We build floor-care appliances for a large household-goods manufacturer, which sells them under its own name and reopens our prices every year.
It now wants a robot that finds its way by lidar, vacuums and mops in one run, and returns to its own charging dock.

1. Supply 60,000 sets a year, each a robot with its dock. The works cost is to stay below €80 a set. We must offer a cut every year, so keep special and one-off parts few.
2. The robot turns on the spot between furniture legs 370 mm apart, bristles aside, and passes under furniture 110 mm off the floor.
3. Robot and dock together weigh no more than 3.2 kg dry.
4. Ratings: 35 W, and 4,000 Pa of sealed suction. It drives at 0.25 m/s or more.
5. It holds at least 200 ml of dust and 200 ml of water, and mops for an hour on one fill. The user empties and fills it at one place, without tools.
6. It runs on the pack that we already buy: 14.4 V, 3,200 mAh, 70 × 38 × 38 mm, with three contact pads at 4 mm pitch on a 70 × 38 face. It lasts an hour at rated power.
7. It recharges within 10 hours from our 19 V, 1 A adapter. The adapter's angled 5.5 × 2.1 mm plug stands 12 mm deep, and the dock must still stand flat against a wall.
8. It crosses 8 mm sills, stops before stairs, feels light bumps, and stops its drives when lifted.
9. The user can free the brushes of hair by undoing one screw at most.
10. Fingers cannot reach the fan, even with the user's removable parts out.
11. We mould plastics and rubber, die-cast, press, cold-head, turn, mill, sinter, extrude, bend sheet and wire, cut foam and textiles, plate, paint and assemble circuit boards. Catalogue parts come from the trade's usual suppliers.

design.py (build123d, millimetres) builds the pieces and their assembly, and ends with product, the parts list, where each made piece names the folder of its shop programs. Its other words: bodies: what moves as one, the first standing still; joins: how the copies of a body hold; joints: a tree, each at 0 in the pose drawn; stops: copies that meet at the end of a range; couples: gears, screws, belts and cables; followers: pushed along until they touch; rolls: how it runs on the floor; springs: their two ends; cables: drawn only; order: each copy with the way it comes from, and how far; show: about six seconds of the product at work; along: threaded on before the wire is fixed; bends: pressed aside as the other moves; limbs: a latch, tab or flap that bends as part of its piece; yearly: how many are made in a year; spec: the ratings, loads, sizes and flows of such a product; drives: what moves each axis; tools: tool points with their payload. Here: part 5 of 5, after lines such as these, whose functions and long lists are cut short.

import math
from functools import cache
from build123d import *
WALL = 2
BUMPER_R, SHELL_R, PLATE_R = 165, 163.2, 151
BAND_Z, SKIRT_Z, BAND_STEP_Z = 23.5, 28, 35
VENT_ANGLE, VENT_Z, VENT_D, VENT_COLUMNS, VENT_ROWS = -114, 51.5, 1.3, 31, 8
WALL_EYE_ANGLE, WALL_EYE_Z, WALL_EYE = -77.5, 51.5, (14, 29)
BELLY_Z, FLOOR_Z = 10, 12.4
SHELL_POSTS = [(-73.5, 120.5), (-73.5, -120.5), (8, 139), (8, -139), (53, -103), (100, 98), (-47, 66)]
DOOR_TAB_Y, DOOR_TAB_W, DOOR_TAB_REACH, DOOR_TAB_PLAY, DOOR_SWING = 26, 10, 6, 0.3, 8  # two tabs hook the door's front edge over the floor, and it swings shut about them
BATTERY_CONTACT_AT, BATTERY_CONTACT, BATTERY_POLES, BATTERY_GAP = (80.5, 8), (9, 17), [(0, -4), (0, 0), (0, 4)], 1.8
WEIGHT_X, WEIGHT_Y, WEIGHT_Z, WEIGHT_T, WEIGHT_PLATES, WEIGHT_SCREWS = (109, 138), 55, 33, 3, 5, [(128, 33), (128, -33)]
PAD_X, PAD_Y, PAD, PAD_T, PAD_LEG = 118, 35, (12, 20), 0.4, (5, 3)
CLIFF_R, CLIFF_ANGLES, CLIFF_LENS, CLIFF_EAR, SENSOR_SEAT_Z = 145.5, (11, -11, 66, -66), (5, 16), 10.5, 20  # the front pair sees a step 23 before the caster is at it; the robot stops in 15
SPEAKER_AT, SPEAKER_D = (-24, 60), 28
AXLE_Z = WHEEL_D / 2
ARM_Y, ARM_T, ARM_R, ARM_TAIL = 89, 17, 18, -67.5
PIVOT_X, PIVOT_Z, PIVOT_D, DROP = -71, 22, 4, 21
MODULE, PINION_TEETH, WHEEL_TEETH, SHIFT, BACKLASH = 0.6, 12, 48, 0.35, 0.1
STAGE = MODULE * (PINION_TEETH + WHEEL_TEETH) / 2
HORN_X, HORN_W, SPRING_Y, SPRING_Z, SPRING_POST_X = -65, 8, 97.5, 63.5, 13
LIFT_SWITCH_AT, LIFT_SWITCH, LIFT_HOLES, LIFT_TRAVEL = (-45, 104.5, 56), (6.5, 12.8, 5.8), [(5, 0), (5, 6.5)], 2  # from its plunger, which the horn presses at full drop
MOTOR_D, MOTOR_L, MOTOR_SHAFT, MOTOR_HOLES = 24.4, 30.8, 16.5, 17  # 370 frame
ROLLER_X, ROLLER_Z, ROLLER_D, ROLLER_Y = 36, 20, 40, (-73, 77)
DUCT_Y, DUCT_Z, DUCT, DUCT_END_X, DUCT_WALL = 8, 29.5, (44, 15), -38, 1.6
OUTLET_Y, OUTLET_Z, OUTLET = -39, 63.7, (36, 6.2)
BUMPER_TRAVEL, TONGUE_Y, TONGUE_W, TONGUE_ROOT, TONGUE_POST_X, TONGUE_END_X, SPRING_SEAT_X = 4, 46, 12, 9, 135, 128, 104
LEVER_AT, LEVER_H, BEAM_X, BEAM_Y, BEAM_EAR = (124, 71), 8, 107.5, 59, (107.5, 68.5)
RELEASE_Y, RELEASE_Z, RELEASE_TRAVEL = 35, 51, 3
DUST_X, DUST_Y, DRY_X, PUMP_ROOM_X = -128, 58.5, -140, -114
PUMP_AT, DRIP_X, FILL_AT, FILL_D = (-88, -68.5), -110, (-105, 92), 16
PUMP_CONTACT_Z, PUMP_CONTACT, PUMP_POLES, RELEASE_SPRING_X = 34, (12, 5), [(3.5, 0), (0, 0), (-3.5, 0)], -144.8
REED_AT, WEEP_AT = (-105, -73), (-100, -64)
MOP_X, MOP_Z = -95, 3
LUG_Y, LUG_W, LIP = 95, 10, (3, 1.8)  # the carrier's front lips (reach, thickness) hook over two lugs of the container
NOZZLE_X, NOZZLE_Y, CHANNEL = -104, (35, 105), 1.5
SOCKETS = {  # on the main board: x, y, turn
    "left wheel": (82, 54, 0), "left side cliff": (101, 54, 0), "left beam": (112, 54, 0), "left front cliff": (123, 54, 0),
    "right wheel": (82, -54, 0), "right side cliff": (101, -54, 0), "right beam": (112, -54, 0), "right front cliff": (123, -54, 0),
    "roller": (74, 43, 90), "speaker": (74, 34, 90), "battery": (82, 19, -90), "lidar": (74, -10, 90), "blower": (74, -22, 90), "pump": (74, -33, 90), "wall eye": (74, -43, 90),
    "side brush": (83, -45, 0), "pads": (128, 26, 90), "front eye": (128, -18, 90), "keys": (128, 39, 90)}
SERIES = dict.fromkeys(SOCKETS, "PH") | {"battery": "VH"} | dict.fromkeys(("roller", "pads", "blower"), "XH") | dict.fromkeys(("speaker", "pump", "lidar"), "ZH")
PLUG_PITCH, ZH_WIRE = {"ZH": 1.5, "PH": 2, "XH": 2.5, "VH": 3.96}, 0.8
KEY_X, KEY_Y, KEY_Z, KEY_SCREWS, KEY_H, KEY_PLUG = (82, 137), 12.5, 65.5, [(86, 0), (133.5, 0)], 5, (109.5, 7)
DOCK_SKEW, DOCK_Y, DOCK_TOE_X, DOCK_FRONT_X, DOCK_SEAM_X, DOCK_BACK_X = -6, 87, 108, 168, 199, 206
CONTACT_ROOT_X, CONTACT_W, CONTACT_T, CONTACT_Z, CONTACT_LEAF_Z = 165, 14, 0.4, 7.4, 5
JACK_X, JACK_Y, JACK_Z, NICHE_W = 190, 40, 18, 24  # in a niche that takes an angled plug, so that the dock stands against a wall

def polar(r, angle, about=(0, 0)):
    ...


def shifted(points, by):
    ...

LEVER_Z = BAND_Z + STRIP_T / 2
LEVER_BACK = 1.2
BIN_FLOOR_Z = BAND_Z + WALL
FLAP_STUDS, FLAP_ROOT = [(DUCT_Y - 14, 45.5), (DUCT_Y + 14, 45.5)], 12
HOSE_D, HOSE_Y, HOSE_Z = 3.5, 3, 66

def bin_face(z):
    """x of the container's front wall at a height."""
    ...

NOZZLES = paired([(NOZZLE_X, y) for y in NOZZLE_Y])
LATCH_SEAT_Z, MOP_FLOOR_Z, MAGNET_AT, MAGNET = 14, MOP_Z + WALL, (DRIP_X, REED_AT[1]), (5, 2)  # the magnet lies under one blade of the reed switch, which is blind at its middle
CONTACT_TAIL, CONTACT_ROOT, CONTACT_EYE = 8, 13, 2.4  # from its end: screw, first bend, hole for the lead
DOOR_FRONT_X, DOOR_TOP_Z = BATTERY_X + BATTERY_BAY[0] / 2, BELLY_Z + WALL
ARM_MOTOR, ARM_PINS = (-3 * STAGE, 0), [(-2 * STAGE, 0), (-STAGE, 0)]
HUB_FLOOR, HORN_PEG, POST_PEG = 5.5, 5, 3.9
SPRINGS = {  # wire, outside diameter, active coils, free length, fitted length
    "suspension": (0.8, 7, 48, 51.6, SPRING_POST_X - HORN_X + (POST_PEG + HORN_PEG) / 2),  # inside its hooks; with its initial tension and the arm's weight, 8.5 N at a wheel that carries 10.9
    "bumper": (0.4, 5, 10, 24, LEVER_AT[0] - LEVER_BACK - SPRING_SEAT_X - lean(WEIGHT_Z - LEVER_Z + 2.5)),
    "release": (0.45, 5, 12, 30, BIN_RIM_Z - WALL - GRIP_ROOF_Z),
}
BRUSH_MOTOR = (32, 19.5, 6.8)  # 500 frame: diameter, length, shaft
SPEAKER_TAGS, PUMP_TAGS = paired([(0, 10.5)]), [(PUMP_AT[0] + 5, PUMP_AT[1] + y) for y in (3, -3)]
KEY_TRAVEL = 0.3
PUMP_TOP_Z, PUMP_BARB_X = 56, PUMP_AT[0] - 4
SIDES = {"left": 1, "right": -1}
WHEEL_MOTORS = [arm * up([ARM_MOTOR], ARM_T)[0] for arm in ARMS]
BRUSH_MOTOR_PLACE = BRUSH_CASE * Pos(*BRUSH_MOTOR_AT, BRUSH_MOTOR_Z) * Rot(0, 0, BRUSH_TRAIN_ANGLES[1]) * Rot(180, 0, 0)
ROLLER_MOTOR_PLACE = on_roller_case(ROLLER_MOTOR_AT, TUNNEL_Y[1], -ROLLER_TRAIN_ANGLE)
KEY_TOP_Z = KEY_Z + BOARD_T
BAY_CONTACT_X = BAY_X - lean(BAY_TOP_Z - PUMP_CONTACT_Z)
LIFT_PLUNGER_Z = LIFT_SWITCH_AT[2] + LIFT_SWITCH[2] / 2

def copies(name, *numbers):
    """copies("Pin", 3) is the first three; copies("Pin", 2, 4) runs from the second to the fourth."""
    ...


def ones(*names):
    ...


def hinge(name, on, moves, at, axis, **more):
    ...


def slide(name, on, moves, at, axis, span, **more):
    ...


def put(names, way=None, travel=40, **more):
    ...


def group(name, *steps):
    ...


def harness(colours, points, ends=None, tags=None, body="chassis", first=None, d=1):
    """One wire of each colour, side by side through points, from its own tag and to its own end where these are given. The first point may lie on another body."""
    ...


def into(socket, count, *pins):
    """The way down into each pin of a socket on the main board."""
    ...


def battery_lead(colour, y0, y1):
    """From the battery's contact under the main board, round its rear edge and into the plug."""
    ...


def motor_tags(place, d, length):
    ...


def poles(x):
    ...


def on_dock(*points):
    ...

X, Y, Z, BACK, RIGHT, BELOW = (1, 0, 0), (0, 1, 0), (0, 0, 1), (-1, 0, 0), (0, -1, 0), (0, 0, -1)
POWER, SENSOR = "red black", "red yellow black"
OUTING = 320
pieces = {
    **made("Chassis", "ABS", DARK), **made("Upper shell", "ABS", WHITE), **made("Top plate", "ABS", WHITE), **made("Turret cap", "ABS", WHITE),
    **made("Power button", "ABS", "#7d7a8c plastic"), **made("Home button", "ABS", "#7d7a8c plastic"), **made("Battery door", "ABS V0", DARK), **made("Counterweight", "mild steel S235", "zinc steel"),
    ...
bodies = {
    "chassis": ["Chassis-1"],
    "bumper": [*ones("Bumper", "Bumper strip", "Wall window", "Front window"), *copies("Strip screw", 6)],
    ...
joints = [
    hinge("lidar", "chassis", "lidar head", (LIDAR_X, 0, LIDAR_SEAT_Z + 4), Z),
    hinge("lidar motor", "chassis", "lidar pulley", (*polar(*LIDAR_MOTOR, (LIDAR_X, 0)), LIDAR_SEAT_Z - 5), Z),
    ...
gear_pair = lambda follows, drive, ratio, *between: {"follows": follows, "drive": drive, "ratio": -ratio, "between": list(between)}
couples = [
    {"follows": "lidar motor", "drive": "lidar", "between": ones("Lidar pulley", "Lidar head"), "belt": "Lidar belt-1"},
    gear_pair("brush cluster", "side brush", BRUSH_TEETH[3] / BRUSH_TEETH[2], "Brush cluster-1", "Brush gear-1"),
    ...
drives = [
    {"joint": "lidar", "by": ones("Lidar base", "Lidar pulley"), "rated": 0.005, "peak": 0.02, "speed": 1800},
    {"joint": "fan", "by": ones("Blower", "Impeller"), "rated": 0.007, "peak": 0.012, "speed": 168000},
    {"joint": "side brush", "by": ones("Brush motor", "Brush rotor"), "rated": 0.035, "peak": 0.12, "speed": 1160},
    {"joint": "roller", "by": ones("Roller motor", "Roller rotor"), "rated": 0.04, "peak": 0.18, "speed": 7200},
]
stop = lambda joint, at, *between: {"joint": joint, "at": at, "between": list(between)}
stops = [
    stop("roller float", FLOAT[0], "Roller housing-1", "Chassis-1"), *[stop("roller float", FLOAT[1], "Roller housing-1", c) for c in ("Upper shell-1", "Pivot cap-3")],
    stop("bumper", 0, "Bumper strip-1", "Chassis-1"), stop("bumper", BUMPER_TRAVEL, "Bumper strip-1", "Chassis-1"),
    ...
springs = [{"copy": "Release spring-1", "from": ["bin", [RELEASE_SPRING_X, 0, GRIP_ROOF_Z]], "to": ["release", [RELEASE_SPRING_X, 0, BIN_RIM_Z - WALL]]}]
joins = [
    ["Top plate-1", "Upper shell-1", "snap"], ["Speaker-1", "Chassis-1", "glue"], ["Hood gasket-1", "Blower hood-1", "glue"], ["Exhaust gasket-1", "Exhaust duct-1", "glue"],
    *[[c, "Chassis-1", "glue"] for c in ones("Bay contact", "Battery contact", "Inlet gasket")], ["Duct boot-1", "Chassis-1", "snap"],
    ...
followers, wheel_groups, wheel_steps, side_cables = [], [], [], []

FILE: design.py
for k, (name, side) in enumerate(SIDES.items(), 1):
    arm, housing = f"{name.title()} wheel arm-1", f"{name.title()} wheel housing-1"
    first, second = copies("Cluster gear", 2 * k - 1, 2 * k)
    pins, motor_screws, arm_screws = copies("Gear pin", 2 * k - 1, 2 * k), copies("Wheel motor screw", 2 * k - 1, 2 * k), copies("Arm screw", 4 * k - 3, 4 * k)
    out, inward, ratio = (0, side, 0), (0, -side, 0), WHEEL_TEETH / PINION_TEETH
    bodies |= {
        f"{name} arm": [arm, f"Arm cover-{k}", f"Wheel motor-{k}", f"Axle pin-{k}", f"Bush-{k}", *pins, *motor_screws, *arm_screws],
        f"{name} wheel": [f"Wheel gear-{k}", f"Wheel hub-{k}", f"Tyre-{k}", f"Hub screw-{k}"],
        f"{name} second gear": [second], f"{name} first gear": [first], f"{name} rotor": [f"Wheel rotor-{k}", f"Motor pinion-{k}"], f"{name} bumper arm": [f"Bumper arm-{k}"],
        f"{name} lift plunger": [f"Lift plunger-{k}"],
    }
    joints += [
        hinge(f"{name} suspension", "chassis", f"{name} arm", (PIVOT_X, side * SPRING_Y, PIVOT_Z), Y, range=[0, DROP], lifted=True),
        hinge(f"{name} wheel", f"{name} arm", f"{name} wheel", (0, side * (ARM_Y + ARM_T), AXLE_Z), Y),
        *[hinge(f"{name} {part}", f"{name} arm", f"{name} {part}", (-n * STAGE, side * (ARM_Y + 8), AXLE_Z), Y) for n, part in enumerate(("second gear", "first gear", "rotor"), 1)],
        hinge(f"{name} bumper arm", "chassis", f"{name} bumper arm", (LEVER_AT[0], side * LEVER_AT[1], LEVER_Z), (0, 0, -side), range=[0, 10]),
        slide(f"{name} lift switch", "chassis", f"{name} lift plunger", (LIFT_SWITCH_AT[0] + 1, side * LIFT_SWITCH_AT[1], LIFT_PLUNGER_Z), X, (0, LIFT_TRAVEL)),
    ]
    couples += [
        gear_pair(f"{name} second gear", f"{name} wheel", ratio, second, f"Wheel gear-{k}"),
        gear_pair(f"{name} first gear", f"{name} second gear", ratio, first, second),
        gear_pair(f"{name} rotor", f"{name} first gear", ratio, f"Motor pinion-{k}", first),
    ]
    drives.append({"joint": f"{name} wheel", "by": [f"Wheel motor-{k}", f"Wheel rotor-{k}"], "rated": 0.2, "peak": 0.8, "speed": 510})
    stops += [stop(f"{name} suspension", at, arm, housing) for at in (0, DROP)]
    followers += [{"joint": f"{name} bumper arm", "between": [f"Bumper arm-{k}", "Bumper strip-1"], "toward": -1}, {"joint": f"{name} lift switch", "between": [f"Lift plunger-{k}", arm], "toward": -1}]
    seat = LEVER_AT[0] - LEVER_BACK
    springs += [
        {"copy": f"Suspension spring-{k}", "from": [f"{name} arm", [HORN_X - HORN_PEG / 2, side * SPRING_Y, SPRING_Z]], "to": ["chassis", [SPRING_POST_X + POST_PEG / 2, side * SPRING_Y, SPRING_Z]]},
        {"copy": f"Bumper spring-{k}", "from": ["chassis", [seat - SPRINGS["bumper"][4], side * TONGUE_Y, LEVER_Z]], "to": [f"{name} bumper arm", [seat, side * TONGUE_Y, LEVER_Z]]},
    ]
    joins += [[f"Bush-{k}", arm, "press"], [f"Motor pinion-{k}", f"Wheel rotor-{k}", "glue"], [f"Tyre-{k}", f"Wheel hub-{k}", "overmould"]]
    wheel_groups += [
        group(f"{name} wheel", put(f"Wheel hub-{k}"), put(f"Tyre-{k}", out)),
        group(f"{name} drive", put(arm), put(f"Bush-{k}", out), put([f"Wheel motor-{k}", f"Wheel rotor-{k}"], out), put(motor_screws, inward), put(f"Motor pinion-{k}", inward),
              put([f"Wheel gear-{k}", *pins], inward), put(second, inward), put(first, inward), put(f"Axle pin-{k}", inward), put(f"Arm cover-{k}", inward), put(arm_screws, inward),
              put(f"@{name} wheel", out), put(f"Hub screw-{k}", out), put(f"Pivot shaft-{k}", inward)),
    ]
    wheel_steps += [put(f"@{name} drive", Z, 90), put(housing, Z, 70), put(copies("Housing screw", 3 * k - 2, 3 * k), Z, 70), put([f"Lift switch-{k}", f"Lift plunger-{k}"], Z),
                    put(f"Switch screw-{k}", Z), put(f"Suspension spring-{k}", Z)]
    mirrored = lambda *points: [(x, side * y, z) for x, y, z in points]
    side_cables += [
        *harness("red black orange yellow blue", mirrored((-51, 142, 49), (-38, 140, 54), (-18, 134, 56), (8, 132.2, 56), (30, 132.6, 56), (41.5, 126, 59), (43, 108, 64), (48, 88, 68), (62, 68, 68), (76, 59, 69)), into(f"{name} wheel", 6, 1, 2, 3, 4, 6),
                 motor_tags(WHEEL_MOTORS[k - 1], MOTOR_D, MOTOR_L) + mirrored(*[(ARM_MOTOR[0] + x, ARM_Y + ARM_T + MOTOR_L + 1.2, AXLE_Z + 7.5) for x in (-2, 0, 2)]), first=f"{name} arm"),
        *harness("blue black", mirrored((-35, 113, 60.5), (-35.5, 124, 60), (-31, 132, 59.5), (-18, 132.5, 59.5), (8, 132, 59.5), (28, 132, 59.5), (38, 124, 63), (41, 108, 67), (48, 91, 70), (64, 70, 70), (78, 62, 69)), into(f"{name} wheel", 6, 6, 5),
                 mirrored(*[(LIFT_SWITCH_AT[0] + LIFT_SWITCH[0] + 2.5, LIFT_SWITCH_AT[1] + y, LIFT_PLUNGER_Z + 0.2) for y in (-1.8, 3.3)])),
        *harness(SENSOR, mirrored((*polar(CLIFF_R - 2, CLIFF_ANGLES[2]), 27.5), (58, 129, 35), (62, 119, 46), (78, 104, 58), (92, 74, 66), (99, 60, 68)), into(f"{name} side cliff", 3)),
        *harness(SENSOR, mirrored((*polar(CLIFF_R - 2, CLIFF_ANGLES[0]), 27.5), (141.5, 28, 36), (141, 33, 48), (137, 46, 59), (132, 55, 67), (126, 57, 69)), into(f"{name} front cliff", 3)),
        *harness(SENSOR, mirrored((BEAM_X, BEAM_Y + 4.5, SENSOR_SEAT_Z + 9), (BEAM_X, BEAM_Y + 5, 38), (110, 65, 52), (112, 64, 63), (112, 59, 68)), into(f"{name} beam", 3)),
        *harness("red" if side > 0 else "black", mirrored((PAD_X, 27.5, 12.8), (119, 25, 22), (125, 23.5, 30.5), (137, 21, 30.8), (141.5, 20, 36), (141, 19, 48), (135, 12, 53)) + [(136, 22 + side, 55), (137, 26 + side, 63), (132, 26 + side, 68)], into("pads", 3, 2 * k - 1)),
        *harness("red" if side > 0 else "black", on_dock(*mirrored((CONTACT_ROOT_X + CONTACT_TAIL - CONTACT_EYE, PAD_Y, CONTACT_Z), (173, 31, 11), (177, 20, 13), (182, 8, 16), (195, 5, 25), (196, 5, 33), (201, 5, 41), (200, 5, 50), (195, 5, 50), (194, 5, 45.6)))),
    ]

# Supply rails
#   PACK 14.4 V (12 to 16.8), 5 A fuse: from the battery; feeds only the main switch, and draws 30 uA when that is off
#   VBAT 14.4 V: from the main switch, which the power key closes and the processor holds; feeds both wheel bridges (limited to 0.7 A), roller (2 A), side brush (0.5 A) and blower (1.6 A)
#   VDOCK 19 V, 1 A: adapter, jack, dock board, dock contacts, pads; feeds the 5 V converter and the charger (0.5 A, then 16.8 V, with the pack's thermistor), which works by itself, even on a flat pack
#   5 V, 1.5 A: step-down converter from VBAT or VDOCK; feeds lidar, pump and audio amplifier
#   3.3 V, 0.8 A: regulator; feeds processor, mapping computer with Wi-Fi, encoders, sensors and keys
# Each motor, encoder, sensor and switch has its lead to the socket of its name in SOCKETS; a wheel's plug also takes its lift switch, and the pump's the mop's reed switch.
# The power key makes the processor open the main switch. It stops the drives on a lift switch, a cliff, a wheel whose encoder stands, or the stall current of roller or side brush,
# and runs the blower only while the pump's winding shows that the container is in.
# It reads the current of VBAT, and turns the blower down to hold 35 W in all, short peaks on a sill aside.
# The leads of lidar and keys lie in a loop, so that the upper shell can be lifted to unplug them. The plugs and the 19 V adapter are not drawn
cables = [
    *side_cables,
    *[wire for colour, (_, y), k in zip(("black", "white", "red"), shifted(BATTERY_POLES, BATTERY_CONTACT_AT), (-1, 0, 1)) for wire in battery_lead(colour, y, SOCKETS["battery"][1] + k * PLUG_PITCH[SERIES["battery"]])],
    *harness(POWER, [(70, 42.5, 48), (66, 43, 55), (66, 44, 64), (70, 44, 68)], into("roller", 2), motor_tags(ROLLER_MOTOR_PLACE, MOTOR_D, MOTOR_L), first="roller housing", d=1.3),
    *harness(POWER, [(80, -68, 58), (88, -60, 69), (85, -49, 69)], into("side brush", 2), motor_tags(BRUSH_MOTOR_PLACE, *BRUSH_MOTOR[:2])),
    *harness("red blue yellow black", [(58.5, -11, 60.5), (62, -18, 58), (60, -32, 54), (48, -38, 53), (40, -30, 53), (48, -21, 53), (61, -20, 54), (66, -15, 61), (69, -10, 67)], into("lidar", 4), d=ZH_WIRE),
    *harness("red black blue yellow", [(7.5, -54, 49), (14, -54, 54), (40, -48, 60), (62, -36, 64), (70, -25, 67.5)], into("blower", 4), d=1.3),
    *harness("black red yellow", [(-40, -69, 33), (-8, -67, 33), (9, -63, 38), (14, -60, 50), (40, -55, 58), (64, -42, 64), (70, -35, 67.5)], into("pump", 3), poles(BAY_CONTACT_X + 3), d=ZH_WIRE),
    *harness("black red", [(-78, PUMP_AT[1], 60), (-70, PUMP_AT[1], 52), (-68, PUMP_AT[1], 39)], [[p] for p in poles(bin_face(PUMP_CONTACT_Z) - 3)[:2]], [(*p, PUMP_TOP_Z + 1.5) for p in PUMP_TAGS], "bin"),
    *harness("red yellow", [(-101, -72, 40), (-99, -69, 56), (-94, PUMP_AT[1], 62), (-78, PUMP_AT[1], 64), (-68, -70.5, 54), (-66.5, -71, 40)], [[p] for p in poles(bin_face(PUMP_CONTACT_Z) - 3)[1:]],
             [(REED_AT[0] + x, REED_AT[1], BIN_FLOOR_Z + 3) for x in (-5, 5)], "bin", d=0.8),
    *harness(POWER, [(-22, 62, 40), (-8, 66, 58), (40, 60, 63), (64, 39, 66), (70, 35, 68)], into("speaker", 2), [(*p, FLOOR_Z + 5) for p in shifted(SPEAKER_TAGS, SPEAKER_AT)], d=ZH_WIRE),
    *harness(SENSOR, [(*polar(141, WALL_EYE_ANGLE), 58), (39, -130, 62), (43, -112, 66), (46, -88, 68), (60, -58, 68), (70, -46, 68)], into("wall eye", 3)),
    *harness("red yellow green black", [(141, -3, 57), (138, -8, 59), (137, -15, 63), (132, -18, 68)], into("front eye", 4)),
    *harness("red white yellow black", [(*KEY_PLUG, KEY_TOP_Z), (KEY_PLUG[0], 11, 70), (105, 21, 71), (92, 26, 71), (88, 35, 71), (98, 42, 71), (118, 40, 70)], into("keys", 4)),
    *harness(POWER, on_dock((JACK_X - 13, JACK_Y, JACK_Z), (173.5, 37, 19), (174.5, 28, 20), (181, 15, 21), (188, 3, 23), (195, 0, 27), (196, 0, 33), (201, 0, 41), (200, 0, 50), (195, 0, 50), (194, 0, 45.6))),
]

order = [
    *wheel_groups,
    group("caster", put("Caster fork-1"), put("Caster stem-1", BELOW), put("Caster wheel-1", BELOW), put("Caster axle-1", RIGHT), put("Caster clip-1", BACK)),
    group("brush lid", put("Brush lid-1"), put(ones("Brush motor", "Brush rotor"), Z), put(copies("Brush motor screw", 2), BELOW), put("Motor pinion-4", BELOW)),
    group("brush drive", put("Brush case-1"), put("Bush-3", BELOW), put(ones("Brush gear", "Brush pin"), Z), put("Brush cluster-1", Z), put("@brush lid", Z), put(copies("Brush lid screw", 2), Z)),
    group("side brush", put("Brush hub-1"), put(copies("Bristle tuft", 3), BELOW)),
    group("roller drive", put("Roller housing-1"), put("Roller bush-1", Y), put(ones("Roller motor", "Roller rotor"), RIGHT, 200), put(copies("Roller motor screw", 2), Y), put("Motor pinion-3", Y),
          put(["Roller gear-1", "Gear pin-5"], Y), put("Roller cluster-1", Y), put("Roller gear cover-1", Y), put(copies("Roller cover screw", 3), Y)),
    group("roller", put("Roller core-1"), put(copies("Roller blade", 3) + copies("Bristle strip", 3), Y, 160), put("Roller drive end-1", Y), put("Roller idle end-1", RIGHT),
          put(ones("Bearing inner ring", "Bearing outer ring"), RIGHT), put("Bearing cap-1", RIGHT)),
    group("guard", put("Roller guard-1"), put("Guard lip-1", BELOW)),
    group("bumper", put("Bumper-1"), put("Front window-1", BACK), put("Wall window-1", (*polar(-1, WALL_EYE_ANGLE), 0)), put("Bumper strip-1", BELOW, 50), put(copies("Strip screw", 6), BELOW, 60)),
    group("keys", put("Key board-1"), put(["Key switch-1", "Key plunger-1"], Z), put(["Key switch-2", "Key plunger-2"], Z)),
    group("exhaust", put("Exhaust duct-1"), put("Exhaust gasket-1", BELOW)),
    group("shell", put("Upper shell-1"), put("@exhaust", BELOW, 60), put(copies("Duct screw", 3, 4), BELOW, 60), put("@keys", BELOW, 60), put(copies("Key board screw", 2), BELOW, 60), put(ones("Lidar base", "Lidar head", "Lidar pulley", "Lidar belt"), BELOW, 80),
          put(copies("Lidar screw", 3), BELOW, 60)),
    group("filter", put("Filter frame-1"), put("Filter foam-1", Z), put("HEPA pack-1", Z), put("Filter seal-1", BELOW)),
    group("lid", put("Dust lid-1"), put("Lid seal-1", BELOW)),
    group("mop", put("Mop carrier-1"), put("Channel lid-1", Z), put("Mop magnet-1", Z), put(copies("Mop latch", 2), path=[[2, 0, 0], [0, 0, 40]]), put(copies("Latch screw", 2), Z),
          put(copies("Mop tape", 3), BELOW), put("Mop cloth-1", BELOW)),
    group("suction", put("Suction hose-1"), put("Hose gland-1", along="Suction hose-1")),
    group("bin", put("Bin-1"), put("Bin contact-1", X), put("Inlet flap-1", path=[[-6, 0, 0], [0, 0, 70]]), put(ones("Pump", "Reed switch"), Z, 60), put("Pump screw-1", Z, 60), put("@suction", Z, 60), put("Delivery hose-1", Z, 60),
          put("Release spring-1", Z), put("Bin release-1", Z), put("@filter", Z), put("@lid", Z), put("Bin cover-1", Z), put("Fill plug-1", Z),
          put("@mop", turn={"at": [MOP_X, 0, BAND_Z], "axis": list(RIGHT), "angle": 7}, path=[[LIP[0] + 0.5, 0, 0], [0, 0, -40]])),
    group("dock back", put("Dock back-1"), put("Jack-1", (*polar(1, DOCK_SKEW), 0)), put("Jack nut-1", (*polar(-1, DOCK_SKEW), 0))),
    group("dock", put("Dock base-1"), put(copies("Dock contact", 2), BELOW), put(copies("Contact screw", 2), BELOW), put("Dock board-1", Z), put("Beam mask-1", Z), put(copies("Dock board screw", 2), Z),
          put("@dock back", (*polar(1, DOCK_SKEW), 0)), put("Dock window-1", Z, 60), put("Dock cap-1", Z, 60),
          put(copies("Dock screw", 4), BELOW, 80), put("Dock sole-1", BELOW), put(copies("Sole screw", 4), BELOW), put(copies("Dock foot", 4), BELOW)),

    put("Chassis-1"), put(copies("Charging pad", 2), BELOW), put("Battery contact-1", BELOW, 60), put("@caster", BELOW, 50),
    put([*copies("Cliff sensor", 4), *copies("Beam sensor", 2), *ones("Infrared eye", "Docking eye", "Speaker")], Z, 70),
    put([*copies("Cliff sensor screw", 4), *copies("Beam sensor screw", 2), *copies("Eye screw", 2)], Z, 70),
    put("@roller drive", Z, 80), put(copies("Pivot cap", 3), Z, 60), put(copies("Pivot cap screw", 3), Z, 60), put(ones("Duct boot", "Bay contact"), BACK, 80), put("Inlet gasket-1", BACK, 80),
    *wheel_steps,
    put("@brush drive", Z, 80), put(copies("Brush case screw", 2), Z, 70),
    put(copies("Blower mount", 3), Z, 50), put(ones("Blower", "Impeller"), Z, 60), put(copies("Blower screw", 3), Z, 50), put("Blower hood-1", Z), put(copies("Duct screw", 2), Z), put("Hood gasket-1", BACK, 80),
    put("@bumper", Z, 70), put(copies("Bumper arm", 2), Z, 70), put(copies("Bumper spring", 2), Z, 70), put(copies("Guide washer", 4), Z, 70), put(copies("Guide screw", 4), Z, 70),
    *[put(c, Z, 60) for c in copies("Counterweight", WEIGHT_PLATES)], put(copies("Weight screw", 2), Z, 60),
    put("Main board-1", Z), put(copies("Main board screw", 4), Z), put("@bin", BACK, 120),
    put("@shell", Z, 70), put(copies("Shell screw", len(SHELL_POSTS)), BELOW, 80), put("Turret cap-1", Z), put(copies("Turret screw", 4), Z), put(ones("Power button", "Home button"), Z), put("Top plate-1", Z),
    put("Battery-1", BELOW, 60),
    put("Battery door-1", turn={"at": [DOOR_FRONT_X + WALL, 0, DOOR_TOP_Z], "axis": list(RIGHT), "angle": DOOR_SWING}, path=[[x, 0, z] for x, z in (polar(WALL - DOOR_TAB_REACH, DOOR_SWING), (0, -40))]),
    put(copies("Door screw", 2), BELOW),
    put("@roller", path=[[0, -4.85, 0], [0, 0, -60]]), put("@guard", BELOW), put("@side brush", BELOW), put("Brush screw-1", BELOW),
    put("@dock", BELOW, 100),
]

at_work = lambda turns: {"lidar": 720 * turns, "side brush": 720 * turns, "roller": 1080 * turns, "fan": -1800 * turns}
product = {
    "name": "Lidar robot vacuum and mop with charging dock",
    "yearly": 60000,
    "pieces": pieces, "bodies": bodies, "joins": joins, "joints": joints, "stops": stops, "couples": couples, "followers": followers, "springs": springs, "drives": drives, "cables": cables, "order": order,
    "rolls": {"along": [1, 0, 0], "wheels": [["left wheel", "Tyre-1"], ["right wheel", "Tyre-2"], ["caster wheel", "Caster wheel-1"]]},
    # the boot follows the floating housing, and the side brush reaches under the roller
    "bends": [["Duct boot-1", "Roller housing-1"], *[[tuft, strip] for tuft in copies("Bristle tuft", 3) for strip in copies("Bristle strip", 3)]],
    "limbs": [{"name": "inlet flap", "of": "Inlet flap-1", "box": [[-25, -10, -1.1], [25, FLAP_ROOT, 0.1]], "at": [bin_face(DUCT_Z) - WALL - 0.5, DUCT_Y, DUCT_Z + FLAP_ROOT], "axis": list(Y), "range": [0, 70]}],
    "tools": [{"on": "Bin-1", "at": [-105, 0, 40], "payload_kg": 0.3}],
    "show": [
        {"move": {"power button": KEY_TRAVEL}, "seconds": 0.2}, {"move": {"power button": 0}, "seconds": 0.2},
        {"move": {"roll": -70, "dock": 70}, "seconds": 0.6, "steady": True},
        {"move": {"roll": -OUTING, "dock": OUTING, **at_work(1)}, "seconds": 1.8, "steady": True},
        {"move": {"roll": -120, "dock": 120, **at_work(2)}, "seconds": 1.8, "steady": True},
        {"move": {"bumper": BUMPER_TRAVEL}, "seconds": 0.3}, {"move": {"bumper": 0}, "seconds": 0.3},
        {"move": {"release": RELEASE_TRAVEL}, "seconds": 0.3}, {"move": {"bin": 110}, "seconds": 1}, {"move": {"dust lid": 80}, "seconds": 0.7},
    ],
    "spec": {"grams": 2850, "volts": 14.4, "watts": 35, "flows": [
        {"of": "air", "bar": 0.04, "in": [ROLLER_X - 17, DUCT_Y, DUCT_Z], "out": [-95, 0, 35], "open": {"inlet flap": 70}, "bore": 8},  # roller to dust chamber
        {"of": "air", "bar": 0.04, "in": [-95, 0, OUTLET_Z], "out": [*polar(SHELL_R - 4.5, VENT_ANGLE), VENT_Z], "bore": 2},  # filter to grille
        {"of": "water", "bar": 0.1, "in": [PUMP_ROOM_X - 7, PUMP_AT[1] - HOSE_Y, BIN_FLOOR_Z + 2], "out": [*NOZZLES[-2], MOP_FLOOR_Z + CHANNEL / 2], "bore": 1.2}]},  # tank to the farthest nozzle
}
